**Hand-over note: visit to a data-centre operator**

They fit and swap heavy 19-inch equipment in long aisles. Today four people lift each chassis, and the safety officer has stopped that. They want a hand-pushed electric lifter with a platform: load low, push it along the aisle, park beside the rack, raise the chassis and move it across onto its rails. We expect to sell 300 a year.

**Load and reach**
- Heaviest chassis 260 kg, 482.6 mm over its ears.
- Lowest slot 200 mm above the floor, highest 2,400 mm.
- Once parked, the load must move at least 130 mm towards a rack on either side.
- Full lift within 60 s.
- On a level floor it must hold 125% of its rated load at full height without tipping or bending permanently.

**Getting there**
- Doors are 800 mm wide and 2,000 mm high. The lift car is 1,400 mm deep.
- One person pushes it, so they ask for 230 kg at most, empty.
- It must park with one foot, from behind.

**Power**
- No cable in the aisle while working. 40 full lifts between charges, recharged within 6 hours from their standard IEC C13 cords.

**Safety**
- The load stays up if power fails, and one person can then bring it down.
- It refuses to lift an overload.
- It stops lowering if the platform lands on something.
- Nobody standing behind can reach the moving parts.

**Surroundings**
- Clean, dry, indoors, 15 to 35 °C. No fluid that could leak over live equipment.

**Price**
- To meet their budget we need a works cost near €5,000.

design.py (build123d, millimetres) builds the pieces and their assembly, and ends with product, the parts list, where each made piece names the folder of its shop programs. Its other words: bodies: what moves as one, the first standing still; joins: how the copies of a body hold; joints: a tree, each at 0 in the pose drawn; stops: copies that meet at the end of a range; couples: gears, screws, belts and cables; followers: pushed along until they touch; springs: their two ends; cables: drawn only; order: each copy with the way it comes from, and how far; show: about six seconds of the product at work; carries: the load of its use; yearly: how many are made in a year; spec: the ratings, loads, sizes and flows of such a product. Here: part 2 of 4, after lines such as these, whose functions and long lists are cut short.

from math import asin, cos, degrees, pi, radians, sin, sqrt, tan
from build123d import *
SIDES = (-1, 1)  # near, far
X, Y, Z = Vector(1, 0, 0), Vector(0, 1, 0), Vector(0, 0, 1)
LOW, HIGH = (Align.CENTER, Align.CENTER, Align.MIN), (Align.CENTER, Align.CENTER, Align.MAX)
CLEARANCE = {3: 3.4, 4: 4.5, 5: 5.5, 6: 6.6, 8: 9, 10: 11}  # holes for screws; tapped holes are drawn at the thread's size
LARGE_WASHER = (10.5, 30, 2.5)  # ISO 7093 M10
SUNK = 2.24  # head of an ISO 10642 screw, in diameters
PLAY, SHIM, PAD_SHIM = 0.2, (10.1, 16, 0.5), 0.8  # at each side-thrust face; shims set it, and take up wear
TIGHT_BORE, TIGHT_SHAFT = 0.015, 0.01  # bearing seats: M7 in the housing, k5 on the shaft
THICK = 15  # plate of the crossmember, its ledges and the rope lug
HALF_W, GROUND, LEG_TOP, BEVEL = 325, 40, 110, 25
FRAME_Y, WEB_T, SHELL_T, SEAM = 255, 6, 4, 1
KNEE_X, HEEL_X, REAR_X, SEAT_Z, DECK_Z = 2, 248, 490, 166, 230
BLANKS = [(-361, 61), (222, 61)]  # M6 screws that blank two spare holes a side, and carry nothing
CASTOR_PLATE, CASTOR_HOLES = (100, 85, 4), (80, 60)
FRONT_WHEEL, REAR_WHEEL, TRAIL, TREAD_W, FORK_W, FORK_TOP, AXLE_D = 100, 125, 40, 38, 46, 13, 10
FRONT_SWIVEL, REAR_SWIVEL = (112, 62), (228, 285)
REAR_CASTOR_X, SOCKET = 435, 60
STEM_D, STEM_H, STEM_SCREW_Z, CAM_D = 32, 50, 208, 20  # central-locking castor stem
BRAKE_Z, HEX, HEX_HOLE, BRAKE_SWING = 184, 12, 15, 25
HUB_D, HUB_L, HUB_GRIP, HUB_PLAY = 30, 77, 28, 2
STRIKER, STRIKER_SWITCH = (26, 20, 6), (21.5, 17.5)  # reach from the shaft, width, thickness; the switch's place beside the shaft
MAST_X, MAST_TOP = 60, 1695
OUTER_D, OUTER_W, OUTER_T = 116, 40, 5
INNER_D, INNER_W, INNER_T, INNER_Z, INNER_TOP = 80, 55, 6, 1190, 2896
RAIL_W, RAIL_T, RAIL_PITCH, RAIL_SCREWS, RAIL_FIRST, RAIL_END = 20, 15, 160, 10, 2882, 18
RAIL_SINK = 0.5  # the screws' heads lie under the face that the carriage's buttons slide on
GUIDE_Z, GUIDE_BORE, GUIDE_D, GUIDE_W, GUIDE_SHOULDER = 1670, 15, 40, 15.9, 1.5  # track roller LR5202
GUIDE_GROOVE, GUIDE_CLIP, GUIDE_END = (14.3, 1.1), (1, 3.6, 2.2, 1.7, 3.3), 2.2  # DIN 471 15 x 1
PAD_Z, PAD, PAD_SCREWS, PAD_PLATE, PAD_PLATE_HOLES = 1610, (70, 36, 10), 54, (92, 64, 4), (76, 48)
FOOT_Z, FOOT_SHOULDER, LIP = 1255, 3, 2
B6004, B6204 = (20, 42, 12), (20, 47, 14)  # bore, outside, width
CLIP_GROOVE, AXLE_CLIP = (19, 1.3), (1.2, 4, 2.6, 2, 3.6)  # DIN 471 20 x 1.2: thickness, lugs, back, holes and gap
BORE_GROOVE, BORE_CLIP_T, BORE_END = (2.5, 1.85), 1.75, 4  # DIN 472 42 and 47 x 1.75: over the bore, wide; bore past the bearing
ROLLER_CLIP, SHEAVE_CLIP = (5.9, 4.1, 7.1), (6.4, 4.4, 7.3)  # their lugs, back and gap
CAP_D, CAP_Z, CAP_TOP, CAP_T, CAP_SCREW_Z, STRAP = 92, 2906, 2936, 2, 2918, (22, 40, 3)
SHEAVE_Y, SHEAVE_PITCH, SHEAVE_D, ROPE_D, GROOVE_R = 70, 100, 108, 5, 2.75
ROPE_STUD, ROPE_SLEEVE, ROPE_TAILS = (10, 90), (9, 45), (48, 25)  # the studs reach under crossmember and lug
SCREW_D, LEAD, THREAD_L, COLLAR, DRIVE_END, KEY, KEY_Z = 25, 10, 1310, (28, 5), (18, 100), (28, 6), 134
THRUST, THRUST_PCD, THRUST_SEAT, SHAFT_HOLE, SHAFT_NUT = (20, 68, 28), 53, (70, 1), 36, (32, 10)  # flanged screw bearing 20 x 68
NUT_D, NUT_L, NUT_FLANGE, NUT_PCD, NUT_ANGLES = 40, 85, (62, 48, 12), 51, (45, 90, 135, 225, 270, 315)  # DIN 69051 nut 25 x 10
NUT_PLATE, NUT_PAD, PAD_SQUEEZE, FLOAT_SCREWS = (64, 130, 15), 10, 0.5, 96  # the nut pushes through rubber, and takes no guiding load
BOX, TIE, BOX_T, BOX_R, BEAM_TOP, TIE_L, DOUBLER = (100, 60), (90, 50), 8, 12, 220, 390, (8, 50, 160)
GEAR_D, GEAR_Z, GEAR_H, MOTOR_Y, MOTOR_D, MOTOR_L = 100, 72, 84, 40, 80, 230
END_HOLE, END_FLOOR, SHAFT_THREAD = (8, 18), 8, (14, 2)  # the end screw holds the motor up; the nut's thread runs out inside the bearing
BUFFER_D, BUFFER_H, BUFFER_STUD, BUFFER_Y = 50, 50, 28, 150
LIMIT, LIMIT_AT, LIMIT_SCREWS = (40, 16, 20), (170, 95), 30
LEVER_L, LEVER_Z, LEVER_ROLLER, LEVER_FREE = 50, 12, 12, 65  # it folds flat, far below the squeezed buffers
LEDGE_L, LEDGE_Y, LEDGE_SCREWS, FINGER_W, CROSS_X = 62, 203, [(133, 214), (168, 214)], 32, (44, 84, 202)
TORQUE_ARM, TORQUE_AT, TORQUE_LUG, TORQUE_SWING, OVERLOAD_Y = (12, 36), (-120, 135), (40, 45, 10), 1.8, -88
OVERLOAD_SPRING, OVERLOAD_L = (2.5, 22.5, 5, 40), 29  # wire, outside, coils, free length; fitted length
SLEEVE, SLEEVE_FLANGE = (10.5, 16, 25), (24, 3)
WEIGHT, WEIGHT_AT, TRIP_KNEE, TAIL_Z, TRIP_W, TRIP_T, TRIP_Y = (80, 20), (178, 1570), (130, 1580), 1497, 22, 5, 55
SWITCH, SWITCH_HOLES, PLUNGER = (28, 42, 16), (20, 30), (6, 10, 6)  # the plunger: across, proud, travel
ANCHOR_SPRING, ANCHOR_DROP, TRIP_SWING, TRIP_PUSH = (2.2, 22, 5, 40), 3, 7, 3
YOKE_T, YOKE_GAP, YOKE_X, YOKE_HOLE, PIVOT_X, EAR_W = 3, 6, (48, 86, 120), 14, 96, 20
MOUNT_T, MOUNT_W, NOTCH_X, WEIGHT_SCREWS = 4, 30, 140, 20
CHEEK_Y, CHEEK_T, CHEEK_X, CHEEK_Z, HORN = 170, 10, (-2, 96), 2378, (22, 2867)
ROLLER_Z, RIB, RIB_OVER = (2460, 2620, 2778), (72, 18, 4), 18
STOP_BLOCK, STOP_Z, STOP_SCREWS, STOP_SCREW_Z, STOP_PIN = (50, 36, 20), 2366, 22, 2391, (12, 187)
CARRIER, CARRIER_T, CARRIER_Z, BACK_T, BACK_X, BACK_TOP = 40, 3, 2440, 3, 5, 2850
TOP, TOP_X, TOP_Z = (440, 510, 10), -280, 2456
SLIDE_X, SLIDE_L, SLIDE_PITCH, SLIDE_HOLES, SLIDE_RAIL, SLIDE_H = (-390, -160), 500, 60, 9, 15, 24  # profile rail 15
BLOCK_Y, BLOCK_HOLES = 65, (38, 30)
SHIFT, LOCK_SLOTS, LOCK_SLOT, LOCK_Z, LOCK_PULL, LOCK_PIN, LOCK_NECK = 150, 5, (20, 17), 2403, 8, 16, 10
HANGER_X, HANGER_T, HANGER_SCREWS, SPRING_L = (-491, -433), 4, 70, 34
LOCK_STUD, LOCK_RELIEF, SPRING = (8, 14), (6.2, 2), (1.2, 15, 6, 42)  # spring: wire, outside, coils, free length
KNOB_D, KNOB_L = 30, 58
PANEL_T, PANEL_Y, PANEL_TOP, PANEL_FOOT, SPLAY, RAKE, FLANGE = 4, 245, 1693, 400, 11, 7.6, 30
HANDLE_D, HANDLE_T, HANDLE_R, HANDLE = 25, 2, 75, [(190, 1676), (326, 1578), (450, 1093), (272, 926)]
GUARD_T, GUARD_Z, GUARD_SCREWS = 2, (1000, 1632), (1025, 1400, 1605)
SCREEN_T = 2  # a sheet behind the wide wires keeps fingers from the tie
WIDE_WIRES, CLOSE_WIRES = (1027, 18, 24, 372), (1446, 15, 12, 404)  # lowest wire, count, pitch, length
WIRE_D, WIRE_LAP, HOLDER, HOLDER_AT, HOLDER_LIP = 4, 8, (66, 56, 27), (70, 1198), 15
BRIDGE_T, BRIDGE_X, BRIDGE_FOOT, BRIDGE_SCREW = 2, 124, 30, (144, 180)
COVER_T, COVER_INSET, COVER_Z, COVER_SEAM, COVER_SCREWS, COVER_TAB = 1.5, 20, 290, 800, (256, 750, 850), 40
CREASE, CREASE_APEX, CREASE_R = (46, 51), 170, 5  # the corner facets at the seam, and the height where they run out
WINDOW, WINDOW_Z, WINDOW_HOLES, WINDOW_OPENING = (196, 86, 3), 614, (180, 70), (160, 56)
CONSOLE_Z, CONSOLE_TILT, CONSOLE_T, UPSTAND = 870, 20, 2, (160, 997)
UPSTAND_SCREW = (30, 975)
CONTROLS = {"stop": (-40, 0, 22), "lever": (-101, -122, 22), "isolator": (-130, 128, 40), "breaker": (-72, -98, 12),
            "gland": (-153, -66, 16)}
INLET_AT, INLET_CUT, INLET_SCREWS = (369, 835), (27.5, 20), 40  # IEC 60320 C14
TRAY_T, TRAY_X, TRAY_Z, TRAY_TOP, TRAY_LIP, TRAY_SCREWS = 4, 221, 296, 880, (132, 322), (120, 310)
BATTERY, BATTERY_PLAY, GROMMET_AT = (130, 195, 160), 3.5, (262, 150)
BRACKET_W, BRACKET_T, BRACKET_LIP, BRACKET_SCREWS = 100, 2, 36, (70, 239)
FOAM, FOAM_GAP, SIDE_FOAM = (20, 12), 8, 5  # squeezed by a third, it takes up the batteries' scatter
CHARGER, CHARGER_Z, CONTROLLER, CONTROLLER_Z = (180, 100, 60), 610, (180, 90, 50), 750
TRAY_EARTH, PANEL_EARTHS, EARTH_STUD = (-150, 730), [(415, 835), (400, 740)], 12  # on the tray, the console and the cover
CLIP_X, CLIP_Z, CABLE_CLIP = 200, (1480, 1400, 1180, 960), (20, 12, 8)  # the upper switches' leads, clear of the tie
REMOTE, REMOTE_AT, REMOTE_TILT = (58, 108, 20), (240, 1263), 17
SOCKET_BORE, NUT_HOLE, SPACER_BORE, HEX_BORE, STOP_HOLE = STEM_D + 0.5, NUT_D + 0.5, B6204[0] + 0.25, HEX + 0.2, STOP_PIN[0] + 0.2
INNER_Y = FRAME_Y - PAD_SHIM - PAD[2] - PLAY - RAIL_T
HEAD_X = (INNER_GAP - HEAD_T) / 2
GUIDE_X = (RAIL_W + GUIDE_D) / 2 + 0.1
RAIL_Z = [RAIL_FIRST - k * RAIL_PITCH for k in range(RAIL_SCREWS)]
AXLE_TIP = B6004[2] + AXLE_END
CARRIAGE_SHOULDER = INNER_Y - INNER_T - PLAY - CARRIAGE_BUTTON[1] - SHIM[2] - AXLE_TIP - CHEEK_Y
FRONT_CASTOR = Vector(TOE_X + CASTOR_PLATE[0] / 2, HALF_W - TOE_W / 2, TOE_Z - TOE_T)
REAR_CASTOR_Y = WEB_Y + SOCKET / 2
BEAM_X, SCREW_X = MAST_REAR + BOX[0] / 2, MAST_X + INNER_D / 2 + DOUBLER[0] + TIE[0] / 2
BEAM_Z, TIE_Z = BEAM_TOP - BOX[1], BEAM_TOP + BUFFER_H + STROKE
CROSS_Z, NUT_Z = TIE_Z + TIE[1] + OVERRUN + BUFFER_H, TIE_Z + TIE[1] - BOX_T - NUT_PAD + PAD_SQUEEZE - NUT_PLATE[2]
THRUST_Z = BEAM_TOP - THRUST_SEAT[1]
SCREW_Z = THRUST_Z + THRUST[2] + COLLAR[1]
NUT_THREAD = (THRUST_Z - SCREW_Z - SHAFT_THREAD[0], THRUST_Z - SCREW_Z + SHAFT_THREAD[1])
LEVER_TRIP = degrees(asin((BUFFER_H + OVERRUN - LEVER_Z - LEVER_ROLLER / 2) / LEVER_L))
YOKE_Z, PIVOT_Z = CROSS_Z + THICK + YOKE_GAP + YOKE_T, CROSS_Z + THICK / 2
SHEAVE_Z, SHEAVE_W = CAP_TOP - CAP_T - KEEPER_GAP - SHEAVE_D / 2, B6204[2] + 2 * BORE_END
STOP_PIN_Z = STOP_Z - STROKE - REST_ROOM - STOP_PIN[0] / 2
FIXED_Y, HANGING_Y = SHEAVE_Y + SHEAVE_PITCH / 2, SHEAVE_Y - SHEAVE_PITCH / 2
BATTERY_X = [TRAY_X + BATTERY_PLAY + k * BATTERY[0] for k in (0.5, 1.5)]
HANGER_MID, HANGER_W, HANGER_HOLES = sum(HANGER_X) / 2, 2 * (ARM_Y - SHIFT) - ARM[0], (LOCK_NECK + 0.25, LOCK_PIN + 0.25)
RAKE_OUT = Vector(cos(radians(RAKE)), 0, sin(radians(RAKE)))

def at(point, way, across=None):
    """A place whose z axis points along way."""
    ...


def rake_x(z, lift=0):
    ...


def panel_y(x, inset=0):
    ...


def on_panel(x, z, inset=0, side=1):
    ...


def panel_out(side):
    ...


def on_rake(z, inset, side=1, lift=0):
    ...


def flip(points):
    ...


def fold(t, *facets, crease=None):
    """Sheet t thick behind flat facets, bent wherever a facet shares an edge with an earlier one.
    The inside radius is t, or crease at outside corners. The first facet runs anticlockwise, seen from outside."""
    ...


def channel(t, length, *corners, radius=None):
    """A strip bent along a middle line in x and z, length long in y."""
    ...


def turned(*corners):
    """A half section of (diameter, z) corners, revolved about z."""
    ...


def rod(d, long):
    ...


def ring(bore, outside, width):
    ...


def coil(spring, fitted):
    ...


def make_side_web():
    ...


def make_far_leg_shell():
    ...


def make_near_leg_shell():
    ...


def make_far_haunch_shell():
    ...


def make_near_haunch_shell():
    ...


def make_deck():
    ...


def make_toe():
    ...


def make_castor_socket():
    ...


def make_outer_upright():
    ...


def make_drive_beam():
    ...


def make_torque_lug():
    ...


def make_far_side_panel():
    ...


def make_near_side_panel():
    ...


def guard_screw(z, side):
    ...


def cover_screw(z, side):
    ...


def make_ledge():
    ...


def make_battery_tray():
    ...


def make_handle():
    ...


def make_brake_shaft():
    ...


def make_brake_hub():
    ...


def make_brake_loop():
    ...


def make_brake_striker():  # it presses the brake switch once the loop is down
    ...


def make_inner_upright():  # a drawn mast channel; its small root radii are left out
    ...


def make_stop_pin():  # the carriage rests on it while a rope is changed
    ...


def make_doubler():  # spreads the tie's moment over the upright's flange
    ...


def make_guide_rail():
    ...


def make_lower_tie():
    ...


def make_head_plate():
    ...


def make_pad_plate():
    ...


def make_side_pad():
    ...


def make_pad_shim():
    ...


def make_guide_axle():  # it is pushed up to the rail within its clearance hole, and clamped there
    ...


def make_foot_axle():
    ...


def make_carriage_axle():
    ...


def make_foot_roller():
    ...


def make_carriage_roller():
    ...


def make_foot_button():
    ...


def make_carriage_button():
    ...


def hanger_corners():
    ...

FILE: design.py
def make_lock_hanger():  # its sides meet the arms at the ends of the shift
    with BuildPart() as hanger:
        add(channel(HANGER_T, HANGER_W, *hanger_corners()))
        with GridLocations(0, HANGER_SCREWS, 1, 2):
            Hole(CLEARANCE[6] / 2, HANGER_T)
        for (x, _), d in zip(hanger_corners()[1:3], HANGER_HOLES):
            with Locations(at((x, 0, LOCK_Z - TOP_Z), X)):
                Hole(d / 2, HANGER_T)
    return hanger.part

def make_lock_rod():
    neck, seat, tip = HANGER_T + LOCK_PULL, HANGER_T + SPRING_L, HANGER_X[1] - HANGER_X[0] + LOCK_PULL + 1
    (d, long), (root, wide) = LOCK_STUD, LOCK_RELIEF
    return turned((0, -long), (root, -long), (d, 0.9 - long), (d, -wide), (root, -wide), (root, 0), (LOCK_NECK, 0), (LOCK_NECK, neck),
                  (12, neck), (12, seat), (LOCK_PIN, seat), (LOCK_PIN, tip - 1), (LOCK_PIN - 2, tip), (0, tip))


def make_lock_spring():
    return coil(SPRING, SPRING_L)


# ---- Guard and covers

GUARD = at((rake_x(GUARD_Z[0]), 0, GUARD_Z[0]), RAKE_OUT, Y) * Pos(0, 0, SCREEN_T)
HOLDER_PLACE = GUARD * Pos(HOLDER_AT[0], (HOLDER_AT[1] - GUARD_Z[0]) / RAKE_OUT.X, GUARD_T + WIRE_D)


def on_guard(point):
    local = Plane(GUARD).to_local_coords(point)
    return local.X, local.Y


def wire_places(z, count, pitch, long):
    return [GUARD * at((-long / 2, (z - GUARD_Z[0]) / RAKE_OUT.X + k * pitch, GUARD_T + WIRE_D / 2), X) for k in range(count)]


def guard_plate(t, hole, *windows):
    with BuildPart() as guard:
        with BuildSketch() as flat:
            Polygon(*[on_guard(on_rake(z, 6, s)) for z, s in zip(GUARD_Z + GUARD_Z[::-1], (1, 1, -1, -1))], align=None)
            for z, count, pitch, long in windows:
                with Locations((0, (z - GUARD_Z[0]) / RAKE_OUT.X + (count - 1) * pitch / 2)):
                    Rectangle(long - 2 * WIRE_LAP, count * pitch + WIRE_D, mode=Mode.SUBTRACT)
            fillet(flat.vertices(), 4)
            with Locations(*[on_guard(guard_screw(z, s)) for z in GUARD_SCREWS for s in SIDES]):
                Circle(hole / 2, mode=Mode.SUBTRACT)
        extrude(amount=t)
    return guard.part


def make_guard_frame():
    return guard_plate(GUARD_T, CLEARANCE[4], WIDE_WIRES, CLOSE_WIRES)


def make_guard_screen():
    return guard_plate(SCREEN_T, CLEARANCE[5], CLOSE_WIRES)


def make_lower_guard_wire():
    return rod(WIRE_D, WIDE_WIRES[3])


def make_upper_guard_wire():
    return rod(WIRE_D, CLOSE_WIRES[3])


def make_remote_holder():  # the slotted floor passes the cord, and a tab leads the remote's magnet over the back's edge
    x, y, deep, corner = HOLDER[0] / 2, HOLDER[1] / 2, HOLDER[2], 3 * GUARD_T
    wall = lambda a, b: [(a[0], corner - y, a[1]), (a[0], y - corner, a[1]), (b[0], y - corner, b[1]), (b[0], corner - y, b[1])]
    floor = [(HOLDER_LIP + 3, -y, 0), (HOLDER_LIP + 3, -y, deep - corner), (corner, -y, deep - corner), (corner, -y, 9)]
    lead = [(x - corner, y, 0), (x - corner, y + 9, -WIRE_D)]
    across = lambda half: half + [(-a, b, c) for a, b, c in half[::-1]]
    with BuildPart() as holder:
        add(fold(GUARD_T, across([(x, y, 0), (x, -y, 0)]), *[wall((s * x, 0), (s * x, deep)) for s in SIDES],
                 *[wall((s * x, deep), (s * (x - HOLDER_LIP), deep)) for s in SIDES], across(floor), across(lead)))
    return holder.part


def make_bridge():
    top, corner, foot, (screw, leg_y) = PANEL_TOP + 1, 12, BRIDGE_FOOT, BRIDGE_SCREW
    rear, seat, band = rake_x(top) - 1.5 * corner, CROSS_Z + THICK, LEDGE_Y - 8
    across = lambda a, b, y: [(a[0], -y, a[1]), (b[0], -y, b[1]), (b[0], y, b[1]), (a[0], y, a[1])]
    edge = [(rake_x(z, BRIDGE_T), z) for z in (top - corner, GUARD_Z[1] + SEAM)]
    roof = [on_panel(x, top, PANEL_T + SEAM) for x in (rear - 12, BRIDGE_X)]
    roof = [(rear, band, top), (rear - 12, band, top)] + roof
    legs = [[(BRIDGE_X, s * leg_y + y, z) for y, z in ((-foot / 2, top), (foot / 2, top), (foot / 2, seat), (-foot / 2, seat))]
            for s in SIDES]
    feet = [leg[2:] + [(screw + 10, y, z) for _, y, z in leg[:1:-1]] for leg in legs]
    with BuildPart() as bridge:
        add(fold(BRIDGE_T, roof + flip(roof[::-1]), across((rear, top), edge[0], band), across(*edge, band), *legs, *feet))
        with Locations(*[(screw, s * leg_y, seat) for s in SIDES]):
            Hole(CLEARANCE[5] / 2, BRIDGE_T)
    return bridge.part


def crease(z):
    """The side and rear ends of the far corner facet at a height."""
    share = (z - CREASE_APEX) / (COVER_SEAM - CREASE_APEX)
    return on_panel(REAR_X - share * CREASE[0], z, COVER_INSET), Vector(REAR_X, panel_y(REAR_X, COVER_INSET) - share * CREASE[1], z)


def shroud(rear, corner, side, screws):
    """Rear, corner facets and sides, by the lower and upper height of each upright edge, with a tab for each screw."""
    back, mid = [crease(z)[1] for z in rear], [crease(z)[0] for z in corner]
    front = [on_panel(rake_x(z, COVER_T), z, COVER_INSET) for z in side]
    tab = [(-COVER_TAB / 2, COVER_INSET), (COVER_TAB / 2, COVER_INSET), (COVER_TAB / 2, 2), (-COVER_TAB / 2, 2)]
    tabs = [[on_panel(rake_x(z + up, COVER_T), z + up, inset) for up, inset in tab] for z in screws]
    heel = [on_panel(REAR_CASTOR_X, side[0], COVER_INSET)] if side[0] < COVER_Z else []
    half = [back + mid[::-1], mid + front[::-1] + heel, *tabs]
    return fold(COVER_T, back + flip(back[::-1]), *half, *map(flip, half), crease=CREASE_R)

def make_rear_cover():
    with BuildPart() as cover:
        add(shroud((COVER_Z, COVER_SEAM), (COVER_Z - 10, COVER_SEAM - 2), (DECK_Z + 4, COVER_SEAM - 21), COVER_SCREWS[:2]))
        with Locations(*[at(cover_screw(z, s), RAKE_OUT) for z in COVER_SCREWS[:2] for s in SIDES], *LIP_SCREWS):
            Hole(CLEARANCE[4] / 2, COVER_T)
        with BuildSketch(Plane(WINDOW_PLACE)):
            RectangleRounded(*WINDOW_OPENING, 5)
            with GridLocations(*WINDOW_HOLES, 2, 2):
                Circle(CLEARANCE[4] / 2)
        extrude(amount=-COVER_T, mode=Mode.SUBTRACT)
    return cover.part


def make_window():
    with BuildPart() as window:
        with BuildSketch():
            RectangleRounded(*WINDOW[:2], 5)
            with GridLocations(*WINDOW_HOLES, 2, 2):
                Circle(CLEARANCE[5] / 2, mode=Mode.SUBTRACT)
        extrude(amount=WINDOW[2])
    return window.part


def console_height(edge_x, drop=0):
    """Height at which an upright edge meets the console's top, or a plane below it."""
    z = CONSOLE_Z
    for _ in range(12):
        z = CONSOLE_Z + (REAR_X - edge_x(z)) * tan(radians(CONSOLE_TILT)) - drop / cos(radians(CONSOLE_TILT))
    return z


CONSOLE_EDGES = [lambda z: REAR_X, lambda z: crease(z)[0].X, lambda z: rake_x(z, COVER_T)]


def make_console_skirt():
    rear, corner, side = [console_height(edge, CONSOLE_T) for edge in CONSOLE_EDGES]
    low = COVER_SEAM + 1.5
    with BuildPart() as skirt:
        add(shroud((low, rear), (low - 2, corner), (low - 21, side), COVER_SCREWS[2:]))
        with Locations(*[at(cover_screw(COVER_SCREWS[2], s), RAKE_OUT) for s in SIDES]):
            Hole(CLEARANCE[4] / 2, COVER_T)
        with BuildSketch(Plane(INLET)):
            RectangleRounded(*INLET_CUT, 1.5)
            with GridLocations(INLET_SCREWS, 0, 2, 1):
                Circle(CLEARANCE[3] / 2)
        extrude(amount=-COVER_T, mode=Mode.SUBTRACT)
    return skirt.part

def make_console_top():
    rear, corner, side = [console_height(edge) for edge in CONSOLE_EDGES]
    half = [crease(rear)[1], crease(corner)[0], on_panel(rake_x(side, COVER_T), side, COVER_INSET)]
    upstand = [(rake_x(z, COVER_T), s * UPSTAND[0], z) for z, s in ((side, 1), (UPSTAND[1], 1), (UPSTAND[1], -1), (side, -1))]
    with BuildPart() as top:
        add(fold(CONSOLE_T, half + flip(half[::-1]), upstand))
        for name, (_, _, thread) in CONTROLS.items():
            with Locations(CONTROL[name]):
                Hole(thread / 2 + 0.15, CONSOLE_T)
        with Locations(*UPSTAND_SCREWS):
            Hole(CLEARANCE[4] / 2, CONSOLE_T)
    return top.part


def make_battery_bracket():
    x, low, top = (BATTERY[1] + BRACKET_T) / 2 + BATTERY_PLAY, BRACKET_T / 2, BATTERY[2] + FOAM_GAP + BRACKET_T / 2
    with BuildPart() as bracket:
        add(channel(BRACKET_T, BRACKET_W, (x - BRACKET_LIP, top), (x, top), (x, low), (x + BRACKET_LIP, low)))
        with Locations((BRACKET_SCREWS[1] / 2, 0, 0)), GridLocations(0, BRACKET_SCREWS[0], 1, 2):
            Hole(CLEARANCE[4] / 2, BRACKET_T)
    return bracket.part


# ---- Places that pieces and their screws share

def grid(place, dx, dy, nx=2, ny=2):
    return [place * p for p in GridLocations(dx, dy, nx, ny).local_locations]


def limit_holes(place):
    return grid(place, LIMIT_SCREWS, 0, 2, 1)


def switch_holes(place):
    return grid(place * Pos(0, -SWITCH_HOLES[1]), SWITCH_HOLES[0], 0, 2, 1)


FLIP = Rot(180, 0, 0)
BRAKE_DOWN = at((REAR_CASTOR_X, SWITCH[2] / 2 - FRAME_Y, BRAKE_Z), Y, (X + Z).normalized())  # the striker's place with the loop down
LIMITS = [Pos(*LIMIT_AT, BEAM_TOP), Pos(*LIMIT_AT, CROSS_Z) * FLIP]
SWITCHES = [at((SCREW_X + TORQUE_ARM[0] / 2 + PLUNGER[1], OVERLOAD_Y, BEAM_Z), -Z, -Y),
            at((CROSS_X[2] + MOUNT_T, TRIP_Y - 2 * TRIP_T, TAIL_Z - 13 / 2 - PLUNGER[1] + TRIP_PUSH), X, Y),  # under an M8 head
            BRAKE_DOWN * Pos(-STRIKER_SWITCH[0], -STRIKER_SWITCH[1], -SWITCH[2] / 2)]
PIVOTS = [at((PIVOT_X, s * (FIXED_Y + FINGER_W / 2), PIVOT_Z), s * Y) for s in SIDES]
THRUST_HOLES = PolarLocations(THRUST_PCD / 2, 4, 45).local_locations
NUT_HOLES = [(NUT_PCD / 2 * cos(radians(a)), NUT_PCD / 2 * sin(radians(a))) for a in NUT_ANGLES]
CONSOLE = Pos(REAR_X, 0, CONSOLE_Z) * Rot(0, CONSOLE_TILT, 0)
CONTROL = {name: CONSOLE * Pos(x, y) for name, (x, y, _) in CONTROLS.items()}
INLET = at(on_panel(*INLET_AT, COVER_INSET, -1), panel_out(-1), Z.cross(panel_out(-1)))
WINDOW_PLACE = at((REAR_X, 0, WINDOW_Z), X, Y)
CHARGER_PLACE, CONTROLLER_PLACE = [at((TRAY_X, 0, z), X, Y) for z in (CHARGER_Z, CONTROLLER_Z)]
UNIT_SCREWS = [place * Pos(s * (size[0] / 2 + 10), 0, 3)
               for place, size in ((CHARGER_PLACE, CHARGER), (CONTROLLER_PLACE, CONTROLLER)) for s in SIDES]
EARTHS = [at((TRAY_X, *TRAY_EARTH), X, Y)] + [at(on_panel(*p, COVER_INSET + COVER_T, -1), -panel_out(-1)) for p in PANEL_EARTHS]
CABLE_CLIPS = [at(on_panel(CLIP_X, z, PANEL_T), -panel_out(1), Z) for z in CLIP_Z]
LIP_SCREWS = [at((REAR_X, s * TRAY_SCREWS[0], TRAY_SCREWS[1]), X) for s in SIDES]
UPSTAND_SCREWS = [at((rake_x(UPSTAND_SCREW[1], COVER_T), s * UPSTAND_SCREW[0], UPSTAND_SCREW[1]), RAKE_OUT) for s in SIDES]
GROMMETS = [Pos(*GROMMET_AT, z) for z in (TRAY_Z, TRAY_TOP + TRAY_T)]
BATTERY_SEAT = Pos(sum(BATTERY_X) / 2, 0, TRAY_Z)
BATTERY_SCREWS = grid(BATTERY_SEAT * Pos(0, 0, BRACKET_T), *BRACKET_SCREWS)
REMOTE_PLACE = at(on_panel(*REMOTE_AT, side=-1), panel_out(-1), Z.cross(panel_out(-1))) * Rot(0, 0, REMOTE_TILT)
REMOTE_KEYS = [Pos(0, 18 + s * 7, REMOTE[2] - 3) * Rot(0, 0, 90 - 90 * s) for s in SIDES]


# ---- Bought parts

def make_screw(kind, d, long):
    head = {"socket": [({4: 7, 5: 8.5, 6: 10, 8: 13, 10: 16}.get(d), z) for z in (0, d)] + [(0, d)],
            "button": [(1.8 * d, 0), (1.8 * d, 0.12 * d), (1.45 * d, 0.38 * d), (0.8 * d, 0.55 * d), (0, 0.55 * d)]}
    with BuildPart() as screw:
        if kind == "sunk":
            add(turned((0, -long), (d, -long), (d, (1 - SUNK) * d / 2), (SUNK * d, 0), (0, 0)))
        else:
            add(turned((0, -long), (d, -long), (d, 0), *head.get(kind, [(0, 0)])))
        with BuildSketch(Plane.XY.offset(screw.part.bounding_box().max.Z)):
            RegularPolygon((0.4 if kind == "socket" else 0.3) * d, 6, major_radius=False)
        extrude(amount=-0.35 * d, mode=Mode.SUBTRACT)
    return screw.part


def make_nut(d, across, high, nylon=0):
    with BuildPart() as nut:
        with BuildSketch():
            RegularPolygon(across / 2, 6, major_radius=False)
            Circle(d / 2, mode=Mode.SUBTRACT)
        extrude(amount=high)
        if nylon:
            add(turned((d, high), (across - 1, high), (1.2 * d, high + nylon), (d, high + nylon)))
    return nut.part


def make_bolt(d, long, across, high):
    with BuildPart() as bolt:
        with BuildSketch():
            RegularPolygon(across / 2, 6, major_radius=False)
        extrude(amount=high)
        Cylinder(d / 2, long, align=HIGH)
    return bolt.part


def make_shoulder_screw(d, long, stud, stud_l, head, high):
    with BuildPart() as screw:
        add(turned((0, -stud_l), (stud, -stud_l), (stud, 0), (d, 0), (d, long), (head, long), (head, long + high), (0, long + high)))
        with BuildSketch(Plane.XY.offset(long + high)):
            RegularPolygon(d / 4, 6, major_radius=False)
        extrude(amount=-0.4 * d, mode=Mode.SUBTRACT)
    return screw.part


def make_bearing(bore, outside, width):
    middle, r = bore + 0.32 * (outside - bore), 0.4
    return [turned((plain, 0), (seat + 2 * s * r, 0), (seat, r), (seat, width - r), (seat + 2 * s * r, width), (plain, width))
            for seat, plain, s in ((bore, middle, 1), (outside, middle + 0.2, -1))]


def make_thrust_bearing():
    inner, plain = make_bearing(*THRUST)
    with BuildPart() as outer:
        add(plain)
        with Locations(*THRUST_HOLES):
            Hole(CLEARANCE[6] / 2)
    return inner, outer.part


def make_shaft_nut():
    with BuildPart() as nut:
        add(ring(THRUST[0], *SHAFT_NUT))
        with PolarLocations(SHAFT_NUT[0] / 2, 4):
            Box(4, 4, SHAFT_NUT[1], align=LOW, mode=Mode.SUBTRACT)
    return nut.part


def make_circlip(groove, t, lug, back, hole, gap):
    inner, across = groove[0] / 2, (gap + lug) / 2
    with BuildPart() as clip:
        with BuildSketch() as flat:
            with Locations((0, 0.2 * back)):
                Circle(inner + 0.8 * back)
            with Locations((-across, -0.6 * inner), (across, -0.6 * inner)):
                Rectangle(lug, inner + lug, align=(Align.CENTER, Align.MAX))
            Circle(inner + lug, mode=Mode.INTERSECT)
            Circle(inner, mode=Mode.SUBTRACT)
            Rectangle(gap, inner + 2 * lug, align=(Align.CENTER, Align.MAX), mode=Mode.SUBTRACT)
            fillet(flat.vertices(), 0.15 * back)
            with Locations((0, -sqrt((inner + lug - hole) ** 2 - across**2))), GridLocations(2 * across, 0, 2, 1):
                Circle(hole / 2, mode=Mode.SUBTRACT)
        extrude(amount=t)
    return clip.part


def make_bore_circlip(bearing, lug, back, gap):
    outer, hole = (bearing[1] + BORE_GROOVE[0]) / 2, 2.5
    across = gap / 2 + hole
    with BuildPart() as clip:
        with BuildSketch():
            Circle(outer)
            with Locations((0, -0.2 * back)):
                Circle(outer - 0.8 * back, mode=Mode.SUBTRACT)
            with Locations((0, -outer)):
                Rectangle(gap + 4 * hole, 2 * lug + 2)
            Circle(outer, mode=Mode.INTERSECT)
            Rectangle(gap, 2 * outer, align=(Align.CENTER, Align.MAX), mode=Mode.SUBTRACT)
            with Locations((0, -sqrt((outer - lug + hole) ** 2 - across**2))), GridLocations(2 * across, 0, 2, 1):
                Circle(hole / 2, mode=Mode.SUBTRACT)
        extrude(amount=BORE_CLIP_T)
    return clip.part


def make_castor_plate():
    with BuildPart() as plate:
        with BuildSketch():
            RectangleRounded(*CASTOR_PLATE[:2], 7)
            with GridLocations(*CASTOR_HOLES, 2, 2):
                Circle(CLEARANCE[8] / 2, mode=Mode.SUBTRACT)
        extrude(amount=-CASTOR_PLATE[2])
        add(turned((0, 0), (52, 0), (60, -7.5), (12, -7.5), (12, -FORK_TOP), (0, -FORK_TOP)))
    return plate.part


def make_castor_stem():
    with BuildPart() as stem:
        add(turned((0, STEM_H), (STEM_D, STEM_H), (STEM_D, 0), (56, 0), (62, -7.5), (12, -7.5), (12, -FORK_TOP), (0, -FORK_TOP)))
        with Locations(at((0, 0, BRAKE_Z - SEAT_Z), Y)):
            Cylinder(CAM_D / 2 + 0.1, 20.2, mode=Mode.SUBTRACT)
            Hole(HEX_HOLE / 2)
        with Locations(at((0, 0, STEM_SCREW_Z - SEAT_Z), Y)):
            Hole(8 / 2)
    return stem.part


def make_castor_cam():
    with BuildPart() as cam:
        with BuildSketch():
            Circle(CAM_D / 2)
            RegularPolygon(HEX_BORE / 2, 6, major_radius=False, mode=Mode.SUBTRACT)
        extrude(amount=10, both=True)
    return cam.part


def make_castor_fork(wheel, height):
    axle, t = wheel / 2 - height, CASTOR_PLATE[2]
    with BuildPart() as fork:
        with BuildSketch(Plane.XZ):
            with Locations((TRAIL, axle)):
                Circle(14)
            with Locations((0, -FORK_TOP - 5)):
                Rectangle(66, 10)
            make_hull()
        extrude(amount=FORK_W / 2 + t, both=True)
        with Locations((0, 0, -FORK_TOP - t)):
            Box(2 * wheel, FORK_W, 2 * wheel, align=HIGH, mode=Mode.SUBTRACT)
        add(turned((12.2, -7.6), (62, -7.6), (70, -FORK_TOP), (12.2, -FORK_TOP)))
        with BuildSketch(Plane(at((TRAIL, 0, axle), Y))):
            RegularPolygon(8, 6, major_radius=False)
        extrude(amount=FORK_W / 2 + t + 6, both=True)
        with Locations(at((TRAIL, 0, axle), Y)):
            Cylinder(10, FORK_W, mode=Mode.SUBTRACT)
            Cylinder(AXLE_D / 2, FORK_W)
    return fork.part


def make_wheel_centre(wheel, spokes):
    rim, hub, edge = wheel - 22, FORK_W / 2 - 0.2, TREAD_W / 2
    half = [(AXLE_D + 0.2, hub), (28, hub), (34, 4), (rim - 12, 4), (rim - 8, edge), (rim, edge)]
    with BuildPart() as centre:
        add(turned(*half, *[(d, -z) for d, z in half[::-1]]))
        for k in range(spokes):
            with Locations(Rot(0, 0, k * 360 / spokes) * Pos(rim / 4 + 5, 0, 0)):
                Box(rim / 2 - 16, 9, TREAD_W - 8)
    return centre.part


def make_wheel_tread(wheel):
    with BuildPart() as tread:
        Cylinder(wheel / 2, TREAD_W)
        fillet(tread.edges().filter_by(GeomType.CIRCLE), 7)
        Hole(wheel / 2 - 11)
    return tread.part


def make_key(tight=0):
    with BuildPart() as key:
        with BuildSketch(Plane.YZ.offset(DRIVE_END[0] / 2 - 3.5)), Locations((0, KEY_Z - SCREW_Z)):
            SlotOverall(KEY[0], KEY[1] - tight, rotation=90)
        extrude(amount=KEY[1])
    return key.part


def make_ball_screw():
    end, seat, low, (collar, under), (tap, deep) = DRIVE_END[0], THRUST[0] + TIGHT_SHAFT, DRIVE_END[1] - SCREW_Z, COLLAR, END_HOLE
    with BuildPart() as screw:
        add(turned((0, low + deep), (tap, low + deep), (tap, low), (end, low), (end, NUT_THREAD[0]), *[(THRUST[0], z) for z in NUT_THREAD],
                   (seat, NUT_THREAD[1]), (seat, -under), (collar, -under), (collar, 0), (SCREW_D, 0), (SCREW_D, THREAD_L), (0, THREAD_L)))
        add(make_key(0.02), mode=Mode.SUBTRACT)
    return screw.part


def make_ball_nut():
    with BuildPart() as nut:
        with BuildSketch():
            Circle(NUT_FLANGE[0] / 2)
            Rectangle(NUT_FLANGE[1], NUT_FLANGE[0], mode=Mode.INTERSECT)
            with Locations(*NUT_HOLES):
                Circle(CLEARANCE[6] / 2, mode=Mode.SUBTRACT)
        extrude(amount=-NUT_FLANGE[2])
        Cylinder(NUT_D / 2, NUT_L - NUT_FLANGE[2], align=LOW)
        Hole(SCREW_D / 2)
    return nut.part


def hollow_shaft(play):
    neck, body, end = 30 + play, 36 + play, 10 - play
    return turned((0, 0), (neck, 0), (neck, end), (body, end), (body, GEAR_H - end), (neck, GEAR_H - end), (neck, GEAR_H), (0, GEAR_H))


def make_gear_motor():
    (thick, high), (eye_y, eye_z) = TORQUE_ARM, TORQUE_AT
    with BuildPart() as motor:
        Cylinder(GEAR_D / 2, GEAR_H, align=LOW)
        with Locations((0, 0, GEAR_H)):
            Box(thick, 15 - eye_y, high, align=(Align.CENTER, Align.MAX, Align.MAX))
        with Locations(at((0, eye_y, eye_z - GEAR_Z), X)):
            Hole(12 / 2)
        with Locations(at((0, MOTOR_Y, MOTOR_D / 2), X, Y)):  # worm housing, motor and brake
            add(turned((0, -45), (52, -45), (52, 50), (MOTOR_D, 55), (MOTOR_D, MOTOR_L - 42), (MOTOR_D - 6, MOTOR_L - 42),
                       (MOTOR_D - 6, MOTOR_L), (0, MOTOR_L)))
            with Locations((0, 0, MOTOR_L - 20)):  # with this lever pulled, a socket on the tail winds a stranded load down
                Box(MOTOR_D + 10, 12, 5, align=(Align.MAX, Align.CENTER, Align.CENTER))
            with Locations((0, 0, MOTOR_L)):
                add(make_bolt(10, 1, 13, 12))
        add(hollow_shaft(0.2), mode=Mode.SUBTRACT)
    return motor.part


def make_gear_output():
    bore, floor = DRIVE_END[0], DRIVE_END[1] - GEAR_Z
    with BuildPart() as hollow:
        add(hollow_shaft(0))
        with Locations(FLIP):
            CounterBoreHole(CLEARANCE[8] / 2, bore / 2, floor - END_FLOOR)
        with Locations((0, 0, floor)):
            Cylinder(bore / 2, GEAR_H, align=LOW, mode=Mode.SUBTRACT)
            Box(bore / 2 + 2.8, KEY[1], GEAR_H, align=(Align.MIN, Align.CENTER, Align.MIN), mode=Mode.SUBTRACT)
    return hollow.part


def make_buffer():
    return turned((0, -BUFFER_STUD), (10, -BUFFER_STUD), (10, 0), (BUFFER_D, 0), (BUFFER_D, BUFFER_H - 3), (BUFFER_D - 6, BUFFER_H),
                  (0, BUFFER_H))


def make_limit_switch():
    with BuildPart() as switch:
        Box(*LIMIT, align=LOW)
        with Locations(*limit_holes(Pos())):
            Hole(CLEARANCE[4] / 2)
        with Locations(at((0, -LIMIT[1] / 2, LEVER_Z), -Y)):
            Hole(6.2 / 2, 12)
    return switch.part


def make_limit_lever():
    with BuildPart() as lever:
        with BuildSketch(Plane.XY.offset(0.2)):
            SlotCenterPoint((-LEVER_L / 2, 0), (0, 0), LEVER_ROLLER - 3)
        extrude(amount=3)
        with Locations((0, 0, 3)):
            Cylinder(6 / 2, 14, align=HIGH)
        with Locations((-LEVER_L, 0, 3)):
            Cylinder(LEVER_ROLLER / 2, 5, align=LOW)
    return lever.part


def make_trip_switch():
    with BuildPart() as switch:
        Box(*SWITCH, align=(Align.CENTER, Align.MAX, Align.MIN))
        fillet(switch.edges().filter_by(Axis.Z), 2)
        with Locations(*switch_holes(Pos())):
            Hole(CLEARANCE[4] / 2)
        with Locations(at((0, 0, SWITCH[2] / 2), Y)):
            Hole(PLUNGER[0] / 2 + 0.1, PLUNGER[1] + PLUNGER[2])
    return switch.part


def make_trip_plunger():
    d, proud, _ = PLUNGER
    return turned((0, -proud), (d, -proud), (d, proud - 1), (d - 2, proud), (0, proud))


def make_rope_end():
    (d, long), (sleeve, high) = ROPE_STUD, ROPE_SLEEVE
    return turned((0, 0), (d, 0), (d, long), (sleeve, long), (sleeve, long + high), (0, long + high))


def slide_section(play):
    w, waist = SLIDE_RAIL / 2 + play, SLIDE_RAIL / 2 - 2 + play
    half = [(w, 0), (w, -6.75), (waist, -8.7), (waist, -10.2), (w, -12), (w, -SLIDE_RAIL - play)]
    with BuildPart() as bar:
        with BuildSketch(Plane.XZ):
            Polygon(*half, *[(-x, z) for x, z in half[::-1]], align=None)
        extrude(amount=SLIDE_L / 2, both=True)
    return bar.part


def make_slide_rail():
    with BuildPart() as rail:
        add(slide_section(0))
        with Locations(*[p * Pos(0, 0, -SLIDE_RAIL) * Rot(180, 0, 0)
                         for p in GridLocations(0, SLIDE_PITCH, 1, SLIDE_HOLES).local_locations]):
            CounterBoreHole(CLEARANCE[4] / 2, 7.5 / 2, 5.3)
    return rail.part


def make_slide_block():
    with BuildPart() as block:
        with Locations((0, 0, -SLIDE_H)):
            Box(47, 39.4, 8.9, align=LOW)
            Box(32, 61.4, SLIDE_H - 4.3, align=LOW)
            with GridLocations(*BLOCK_HOLES, 2, 2):
                Hole(5 / 2, 8.9)
        add(slide_section(0.1), mode=Mode.SUBTRACT)
    return block.part

def make_knob():  # screwed onto the lock rod with thread lock
    return turned((8, 0), (KNOB_D - 6, 0), (KNOB_D, KNOB_L - 4), (KNOB_D - 6, KNOB_L), (0, KNOB_L), (0, 18), (8, 18))


def make_battery():
    with BuildPart() as battery:
        Box(*BATTERY, align=LOW)
        fillet(battery.edges(), 4)
        with Locations((BATTERY[0] / 2 - 20, 0, BATTERY[2])), GridLocations(0, 150, 1, 2):
            Cylinder(7, 8, align=LOW)
    return battery.part


def make_foam_strip(thick):
    with BuildPart() as strip:
        Box(BRACKET_W, FOAM[0], thick, align=HIGH)
    return strip.part


def make_unit(w, h, deep):
    """A boxed unit with two fixing ears and a terminal strip along its top."""
    with BuildPart() as unit:
        Box(w + 36, 30, 3, align=LOW)
        with GridLocations(w + 20, 0, 2, 1):
            Hole(CLEARANCE[4] / 2)
        Box(w, h, deep, align=LOW)
        with Locations((0, h / 2 + 4, deep / 2)):
            Box(w - 10, 8, 14)
    return unit.part


def make_control_body(thread, collar, high, disc=0, tabs=2, stud=0):
    """A panel switch that goes in from the front, with its tabs or studs behind."""
    with BuildPart() as body:
        add(turned((0, -45), (thread - 2, -45), (thread - 2, -14), (thread, -14), (thread, 0), (disc or collar + 2, 0),
                   (disc or collar + 2, 1.5), (collar, 1.5), (collar, high), (14.2, high), (14.2, high - 2), (17, high - 2), (17, 2),
                   (0, 2)))
        with Locations((0, 0, -45)), GridLocations(0, thread / 2 / (tabs - 1), 1, tabs):
            if stud:
                Cylinder(stud / 2, 2 * stud, align=HIGH)
            else:
                Box(6.3, 0.8, 8, align=HIGH)
    return body.part


def make_stop_head():
    with BuildPart() as head:
        add(turned((0, 8), (14, 8), (14, 20), (28, 20), (30, 33), (36, 37), (36, 44), (30, 47), (0, 47)))
        with PolarLocations(36 / 2 + 1, 12):  # grip flutes
            Cylinder(2.5, 47, align=LOW, mode=Mode.SUBTRACT)
    return head.part


def make_lever():
    with BuildPart() as lever:
        with Locations((0, 0, 7)):
            Sphere(5)
            Cylinder(4, 18, align=LOW)
        with BuildSketch(Plane.XZ) as paddle:
            Polygon((-10, 22), (10, 22), (22, 50), (10, 58), (-10, 58), (-22, 50), align=None)
            fillet(paddle.vertices(), 5)
        extrude(amount=6, both=True)
        with Locations(PADDLE_SCREW):
            Hole(4 / 2, 9)
    return lever.part


def make_isolator_key():
    with BuildPart() as key:
        add(turned((0, 2), (16.6, 2), (16.6, 5.8), (14, 5.8), (14, 56), (0, 56)))
        with Locations((12, 0, 50)):
            Box(44, 8, 20)
        with Locations(KEY_EYE):
            Hole(3 / 2)
    return key.part

def make_breaker():
    with BuildPart() as breaker:
        Box(28, 15, 34, align=HIGH)
        add(turned((0, 0), (12, 0), (12, 7), (7, 7), (7, 10), (0, 10)))
        with Locations((0, 0, -34)), GridLocations(16, 0, 2, 1):
            Box(0.8, 6.3, 8, align=HIGH)
    return breaker.part


def make_gland():
    return turned((6, -8), (16, -8), (16, 0), (21, 0), (21, 19), (15, 25), (6, 25))


def make_grommet():
    return turned((19, 2), (31, 2), (31, 0), (25, 0), (25, -TRAY_T), (28, -TRAY_T), (25, -TRAY_T - 2), (19, -TRAY_T - 2))


def make_earth_stud():
    return turned((0, 0), (6.5, 0), (6.5, 1), (5, 1), (5, EARTH_STUD), (0, EARTH_STUD))


def make_cable_clip():
    foot, high, bore = CABLE_CLIP
    with BuildPart() as clip:
        Box(foot, foot, 2, align=LOW)
        Box(foot / 2, high, high, align=LOW)
        with Locations(at((0, 0, high / 2), X)):
            Hole(bore / 2)
    return clip.part


def make_inlet():  # IEC 60320 C14
    pins = [(-7, -2), (7, -2), (0, 2)]
    with BuildPart() as inlet:
        with BuildSketch():
            RectangleRounded(31, 24, 2)
            with GridLocations(INLET_SCREWS, 0, 2, 1):
                Circle(5)
            make_hull()
        extrude(amount=3)
        with BuildSketch():
            RectangleRounded(INLET_CUT[0] - 0.4, INLET_CUT[1] - 0.4, 2)
        extrude(amount=-17)
        with BuildSketch(Plane.XY.offset(3)):
            Polygon((-12.15, -8.15), (12.15, -8.15), (12.15, 3.3), (7.3, 8.15), (-7.3, 8.15), (-12.15, 3.3), align=None)
        extrude(amount=-17, mode=Mode.SUBTRACT)
        for (x, y), long in zip(pins, (12, 12, 15)):
            with Locations((x, y, -14)):
                Box(2, 4, long, align=LOW)
            with Locations((x, y, -17)):
                Box(0.8, 6.3, 8, align=HIGH)
        with Locations((0, 0, 3)), GridLocations(INLET_SCREWS, 0, 2, 1):
            CounterSinkHole(CLEARANCE[3] / 2, SUNK * 3 / 2, counter_sink_angle=90)
    return inlet.part


def make_remote_key():
    with BuildPart() as key:
        with BuildSketch():
            RegularPolygon(10, 3, rotation=90)
        extrude(amount=4.5, taper=10)
    return key.part


def make_remote():
    with BuildPart() as remote:
        with BuildSketch():
            RectangleRounded(REMOTE[0] - 10, REMOTE[1] - 10, 6)
        extrude(amount=REMOTE[2])
        with BuildSketch(Plane.XY.offset(REMOTE[2] / 3)):  # the bead that holds the bumper
            RectangleRounded(REMOTE[0] - 7, REMOTE[1] - 7, 7.5)
        extrude(amount=REMOTE[2] / 3)
        with Locations(*REMOTE_KEYS):
            add(make_remote_key(), mode=Mode.SUBTRACT)
    return remote.part


def make_remote_bumper():
    with BuildPart() as bumper:
        with BuildSketch(Plane.XY.offset(1)):
            RectangleRounded(*REMOTE[:2], 11)
            RectangleRounded(REMOTE[0] - 10, REMOTE[1] - 10, 6, mode=Mode.SUBTRACT)
        extrude(amount=REMOTE[2])
        fillet(bumper.faces().sort_by(Axis.Z)[-1].outer_wire().edges(), 3)
        add(make_remote(), mode=Mode.SUBTRACT)
    return bumper.part


# ---- Places of the moving parts

def on_mast(y, z, x=0):
    """A place on each side of the mast, facing out, with its own y upward."""
    return [at((MAST_X + x, s * y, z), s * Y, -s * X) for s in SIDES]


FRONT_MOUNTS = [Pos(FRONT_CASTOR.X, s * FRONT_CASTOR.Y, FRONT_CASTOR.Z) for s in SIDES]
REAR_MOUNTS = [Pos(REAR_CASTOR_X, s * REAR_CASTOR_Y, SEAT_Z) for s in SIDES]
FRONT_FORKS = [p * Rot(0, 0, a) for p, a in zip(FRONT_MOUNTS, FRONT_SWIVEL)]
REAR_FORKS = [p * Rot(0, 0, a) for p, a in zip(REAR_MOUNTS, REAR_SWIVEL)]
FRONT_WHEELS = [p * at((TRAIL, 0, FRONT_WHEEL / 2 - FRONT_CASTOR.Z), Y) for p in FRONT_FORKS]
REAR_WHEELS = [p * at((TRAIL, 0, REAR_WHEEL / 2 - SEAT_Z), Y) for p in REAR_FORKS]
HUBS = [at((REAR_CASTOR_X, s * (FRAME_Y - HUB_PLAY - HUB_L), BRAKE_Z), s * Y, s * X) for s in SIDES]
GUIDES = [p * FLIP for x in (-GUIDE_X, GUIDE_X) for p in on_mast(FRAME_Y - OUTER_T, GUIDE_Z, x)]
FOOT_AXLES = on_mast(INNER_Y, FOOT_Z)
CARRIAGE_AXLES = [p for z in ROLLER_Z for p in on_mast(CHEEK_Y, z)]
ROLLERS = [p * Pos(0, 0, FOOT_SHOULDER) for p in FOOT_AXLES] + [p * Pos(0, 0, CARRIAGE_SHOULDER) for p in CARRIAGE_AXLES]
AXLE_BACKS = [p * Pos(0, 0, -INNER_T) * FLIP for p in FOOT_AXLES] + [p * Pos(0, 0, -CHEEK_T) * FLIP for p in CARRIAGE_AXLES]
SHEAVES = [at((MAST_X, s * SHEAVE_Y, SHEAVE_Z), X) for s in SIDES]
ANCHORS = [Pos(MAST_X, s * FIXED_Y, CROSS_Z) for s in SIDES]
HANGERS = [Pos(MAST_X, s * HANGING_Y, CARRIER_Z - THICK) for s in SIDES]
ROPE_ENDS = [p * Pos(0, 0, -tail) for places, tail in zip((ANCHORS, HANGERS), ROPE_TAILS) for p in places]
LEVERS = [p * at((0, -LIMIT[1] / 2, LEVER_Z), -Y, X) * Rot(0, 0, -a) for p, a in zip(LIMITS, (LEVER_FREE, LEVER_TRIP))]
PLUNGERS = [p * at((0, -push, SWITCH[2] / 2), Y) for p, push in zip(SWITCHES, (0, TRIP_PUSH, 0))]
GEAR, THRUST_PLACE, TIE_PLACE = Pos(SCREW_X, 0, GEAR_Z), Pos(SCREW_X, 0, THRUST_Z), Pos(SCREW_X, 0, TIE_Z + TIE[1] / 2)
FLOATS = grid(Pos(SCREW_X, 0, NUT_Z + NUT_PLATE[2]), 0, FLOAT_SCREWS, 1, 2)
TORQUE = at((SCREW_X + TORQUE_ARM[0] / 2, *TORQUE_AT), X, Y)
SLEEVES = [p * Pos(0, 0, -SLEEVE[2]) for p in ANCHORS] + [TORQUE * Pos(0, 0, OVERLOAD_L) * FLIP]
TRIP = at((0, TRIP_Y, 0), -Y, X)
BLOCKS = [Pos(x, s * BLOCK_Y, TOP_Z) for x in SLIDE_X for s in SIDES]
LOCK = at((HANGER_X[0], 0, LOCK_Z), X)
BATTERIES = [Pos(x, 0, TRAY_Z) * Rot(0, 0, a) for x, a in zip(BATTERY_X, (180, 0))]
SIDE_FOAMS = [BATTERY_SEAT * at((0, s * (BATTERY[1] / 2 + BATTERY_PLAY), BATTERY[2] / 2), s * Y, X) for s in SIDES] + [
    at((TRAY_X, 0, TRAY_Z + BATTERY[2] / 2), -X, Y)]
PADDLE_SCREW, KEY_EYE = at((0, -6, 32), -Y), at((30, 0, 55), Y)
BEHIND = Pos(0, 0, -CONSOLE_T) * FLIP

if __name__ == "__main__":
    put = lambda piece, places: [place * piece for place in places]
    lift = lambda places, z: [place * Pos(0, 0, z) for place in places]
    both = lambda x, y, z: [Pos(x, s * y, z) for s in SIDES]
    turned_over = lambda z: [Pos(0, 0, z) * FLIP, Pos(0, 0, z)]
    about_mast = lambda y, z: [Pos(MAST_X, s * y, z) * Rot(0, 0, 90 + 90 * s) for s in SIDES]
    guide_inner, guide_outer = make_bearing(GUIDE_BORE, GUIDE_D, GUIDE_W)
    small_inner, small_outer = make_bearing(*B6004)
    large_inner, large_outer = make_bearing(*B6204)
    thrust_inner, thrust_outer = make_thrust_bearing()
    under_sleeves = [p * FLIP for p in lift(SLEEVES, -SLEEVE_FLANGE[1])]
    pads = on_mast(FRAME_Y, PAD_Z)
    blanks = [at((x, s * HALF_W, z), s * Y) for s in SIDES for x, z in BLANKS]
    cap_screws = [p for x in (-HEAD_X, HEAD_X) for p in on_mast(INNER_Y + CAP_T, CAP_SCREW_Z, x)]
    assembly = Compound(children=[
        Pos(BEAM_X, 0, BEAM_TOP - BOX[1] / 2) * make_drive_beam(),  # Drive beam-1
        TORQUE * Pos(0, BEAM_Z - TORQUE_AT[1], -TORQUE_ARM[0]) * make_torque_lug(),  # Torque lug-1
        *put(make_outer_upright(), on_mast(FRAME_Y, (MAST_TOP + GROUND) / 2)),  # Outer upright
        *put(make_side_web(), both(0, FRAME_Y + WEB_T / 2, 0)),  # Side web
        *put(make_castor_socket(), REAR_MOUNTS),  # Castor socket
        make_near_leg_shell(),  # Near leg shell-1
        make_far_leg_shell(),  # Far leg shell-1
        make_near_haunch_shell(),  # Near haunch shell-1
        make_far_haunch_shell(),  # Far haunch shell-1
        *put(make_deck(), turned_over(DECK_Z - SHELL_T / 2)),  # Deck
        *put(make_toe(), FRONT_MOUNTS),  # Toe
        make_near_side_panel(),  # Near side panel-1
        make_far_side_panel(),  # Far side panel-1
        make_battery_tray(),  # Battery tray-1
        *put(make_ledge(), turned_over(CROSS_Z - THICK / 2)),  # Ledge
        *put(make_handle(), [at(on_panel(0, 0, PANEL_T + HANDLE_D / 2, s), -s * panel_out(s), Z.cross(-s * panel_out(s))) for s in SIDES]),  # Handle
        *put(ring(6.4, 12, 1.6), blanks),  # Blanking washer
        *put(make_screw("button", 6, 10), lift(blanks, 1.6)),  # Blanking screw

        *put(make_castor_plate(), FRONT_MOUNTS),  # Front castor plate
        *put(make_castor_fork(FRONT_WHEEL, FRONT_CASTOR.Z), FRONT_FORKS),  # Front castor fork
        *put(make_wheel_centre(FRONT_WHEEL, 0), FRONT_WHEELS),  # Front wheel centre
        *put(make_wheel_tread(FRONT_WHEEL), FRONT_WHEELS),  # Front wheel tread
        *put(make_screw("button", 8, 12), [p * FLIP for m in lift(FRONT_MOUNTS, -CASTOR_PLATE[2]) for p in grid(m, *CASTOR_HOLES)]),  # Castor screw, thread lock
        *put(make_castor_stem(), REAR_MOUNTS),  # Rear castor stem
        *put(make_castor_cam(), [at((REAR_CASTOR_X, s * REAR_CASTOR_Y, BRAKE_Z), Y, X) for s in SIDES]),  # Rear castor cam
        *put(make_castor_fork(REAR_WHEEL, SEAT_Z), REAR_FORKS),  # Rear castor fork
        *put(make_wheel_centre(REAR_WHEEL, 6), REAR_WHEELS),  # Rear wheel centre
        *put(make_wheel_tread(REAR_WHEEL), REAR_WHEELS),  # Rear wheel tread
        *put(make_screw("socket", 8, 30), [at((REAR_CASTOR_X, s * FRAME_Y, STEM_SCREW_Z), -s * Y) for s in SIDES]),  # Stem screw
        at((REAR_CASTOR_X, 0, BRAKE_Z), Y, X) * make_brake_shaft(),  # Brake shaft-1
        *put(make_brake_hub(), HUBS),  # Brake hub
        Pos(REAR_CASTOR_X, 0, BRAKE_Z) * make_brake_loop(),  # Brake loop-1
        BRAKE_DOWN * Rot(0, 0, -BRAKE_SWING) * make_brake_striker(),  # Brake striker-1
        *put(make_screw("set", 6, 10), [p * at((0, HEX / 2 + 10, HUB_GRIP / 2), Y) for p in HUBS]),  # Hub screw, thread lock

        *put(make_inner_upright(), about_mast(INNER_Y, INNER_Z)),  # Inner upright
        TIE_PLACE * make_lower_tie(),  # Lower tie-1
        *put(make_doubler(), both(MAST_X + INNER_D / 2, INNER_Y - INNER_W + DOUBLER[1] / 2, TIE_Z + TIE[1] / 2)),  # Doubler
        *put(make_guide_rail(), about_mast(INNER_Y + RAIL_T / 2, RAIL_Z[-1])),  # Guide rail
        *put(make_screw("sunk", 6, 20), [on_mast(INNER_Y - INNER_T + RAIL_SINK, z)[k] * FLIP for k in (0, 1) for z in RAIL_Z]),  # Rail screw, thread lock
        *put(make_stop_pin(), [at((MAST_X - INNER_D / 2, s * STOP_PIN[1], STOP_PIN_Z), X) for s in SIDES]),  # Stop pin
        *put(make_foot_axle(), FOOT_AXLES),  # Foot axle
        *put(make_foot_roller(), ROLLERS[:2]),  # Foot roller
        *put(make_carriage_axle(), CARRIAGE_AXLES),  # Carriage axle
        *put(make_carriage_roller(), ROLLERS[2:]),  # Carriage roller
        *put(small_inner, ROLLERS),  # Roller bearing inner
        *put(small_outer, ROLLERS),  # Roller bearing outer
        *put(make_circlip(CLIP_GROOVE, *AXLE_CLIP), lift(ROLLERS, B6004[2])),  # Circlip
        *put(make_bore_circlip(B6004, *ROLLER_CLIP), lift(ROLLERS, B6004[2])),  # Roller circlip
        *put(ring(*SHIM), lift(ROLLERS, AXLE_TIP)),  # Button shim
        *put(make_foot_button(), lift(ROLLERS[:2], AXLE_TIP + SHIM[2])),  # Foot button
        *put(make_carriage_button(), lift(ROLLERS[2:], AXLE_TIP + SHIM[2])),  # Carriage button
        *put(ring(13, 24, 2.5), AXLE_BACKS),  # Axle washer
        *put(make_nut(12, 18, 10.8, nylon=3.6), lift(AXLE_BACKS, 2.5)),  # Axle nut

        *put(make_guide_axle(), GUIDES),  # Guide axle
        *put(guide_inner, lift(GUIDES, GUIDE_SHOULDER)),  # Track roller inner
        *put(guide_outer, lift(GUIDES, GUIDE_SHOULDER)),  # Track roller outer
        *put(make_circlip(GUIDE_GROOVE, *GUIDE_CLIP), lift(GUIDES, GUIDE_SHOULDER + GUIDE_W)),  # Guide circlip
        *put(ring(*LARGE_WASHER), [p * Pos(0, 0, -OUTER_T) * FLIP for p in GUIDES]),  # Guide washer
        *put(make_screw("socket", 10, 20), [p * Pos(0, 0, -OUTER_T - LARGE_WASHER[2]) * FLIP for p in GUIDES]),  # Guide screw, thread lock
        *put(make_pad_plate(), pads),  # Pad plate
        *put(make_pad_shim(), pads),  # Pad shim
        *put(make_side_pad(), [p * FLIP for p in lift(pads, -PAD_SHIM - PAD[2])]),  # Side pad
        *put(make_screw("sunk", 4, 14), [p * FLIP for m in lift(pads, -PAD_SHIM - PAD[2]) for p in grid(m, PAD_SCREWS, 0, 2, 1)]),  # Pad screw
        *put(make_screw("button", 5, 10), [p for m in lift(pads, PAD_PLATE[2]) for p in grid(m, *PAD_PLATE_HOLES)]),  # Pad plate screw

        *put(make_head_plate(), [at((MAST_X + s * HEAD_X, 0, SHEAVE_Z), -s * X, -s * Y) for s in SIDES]),  # Head plate
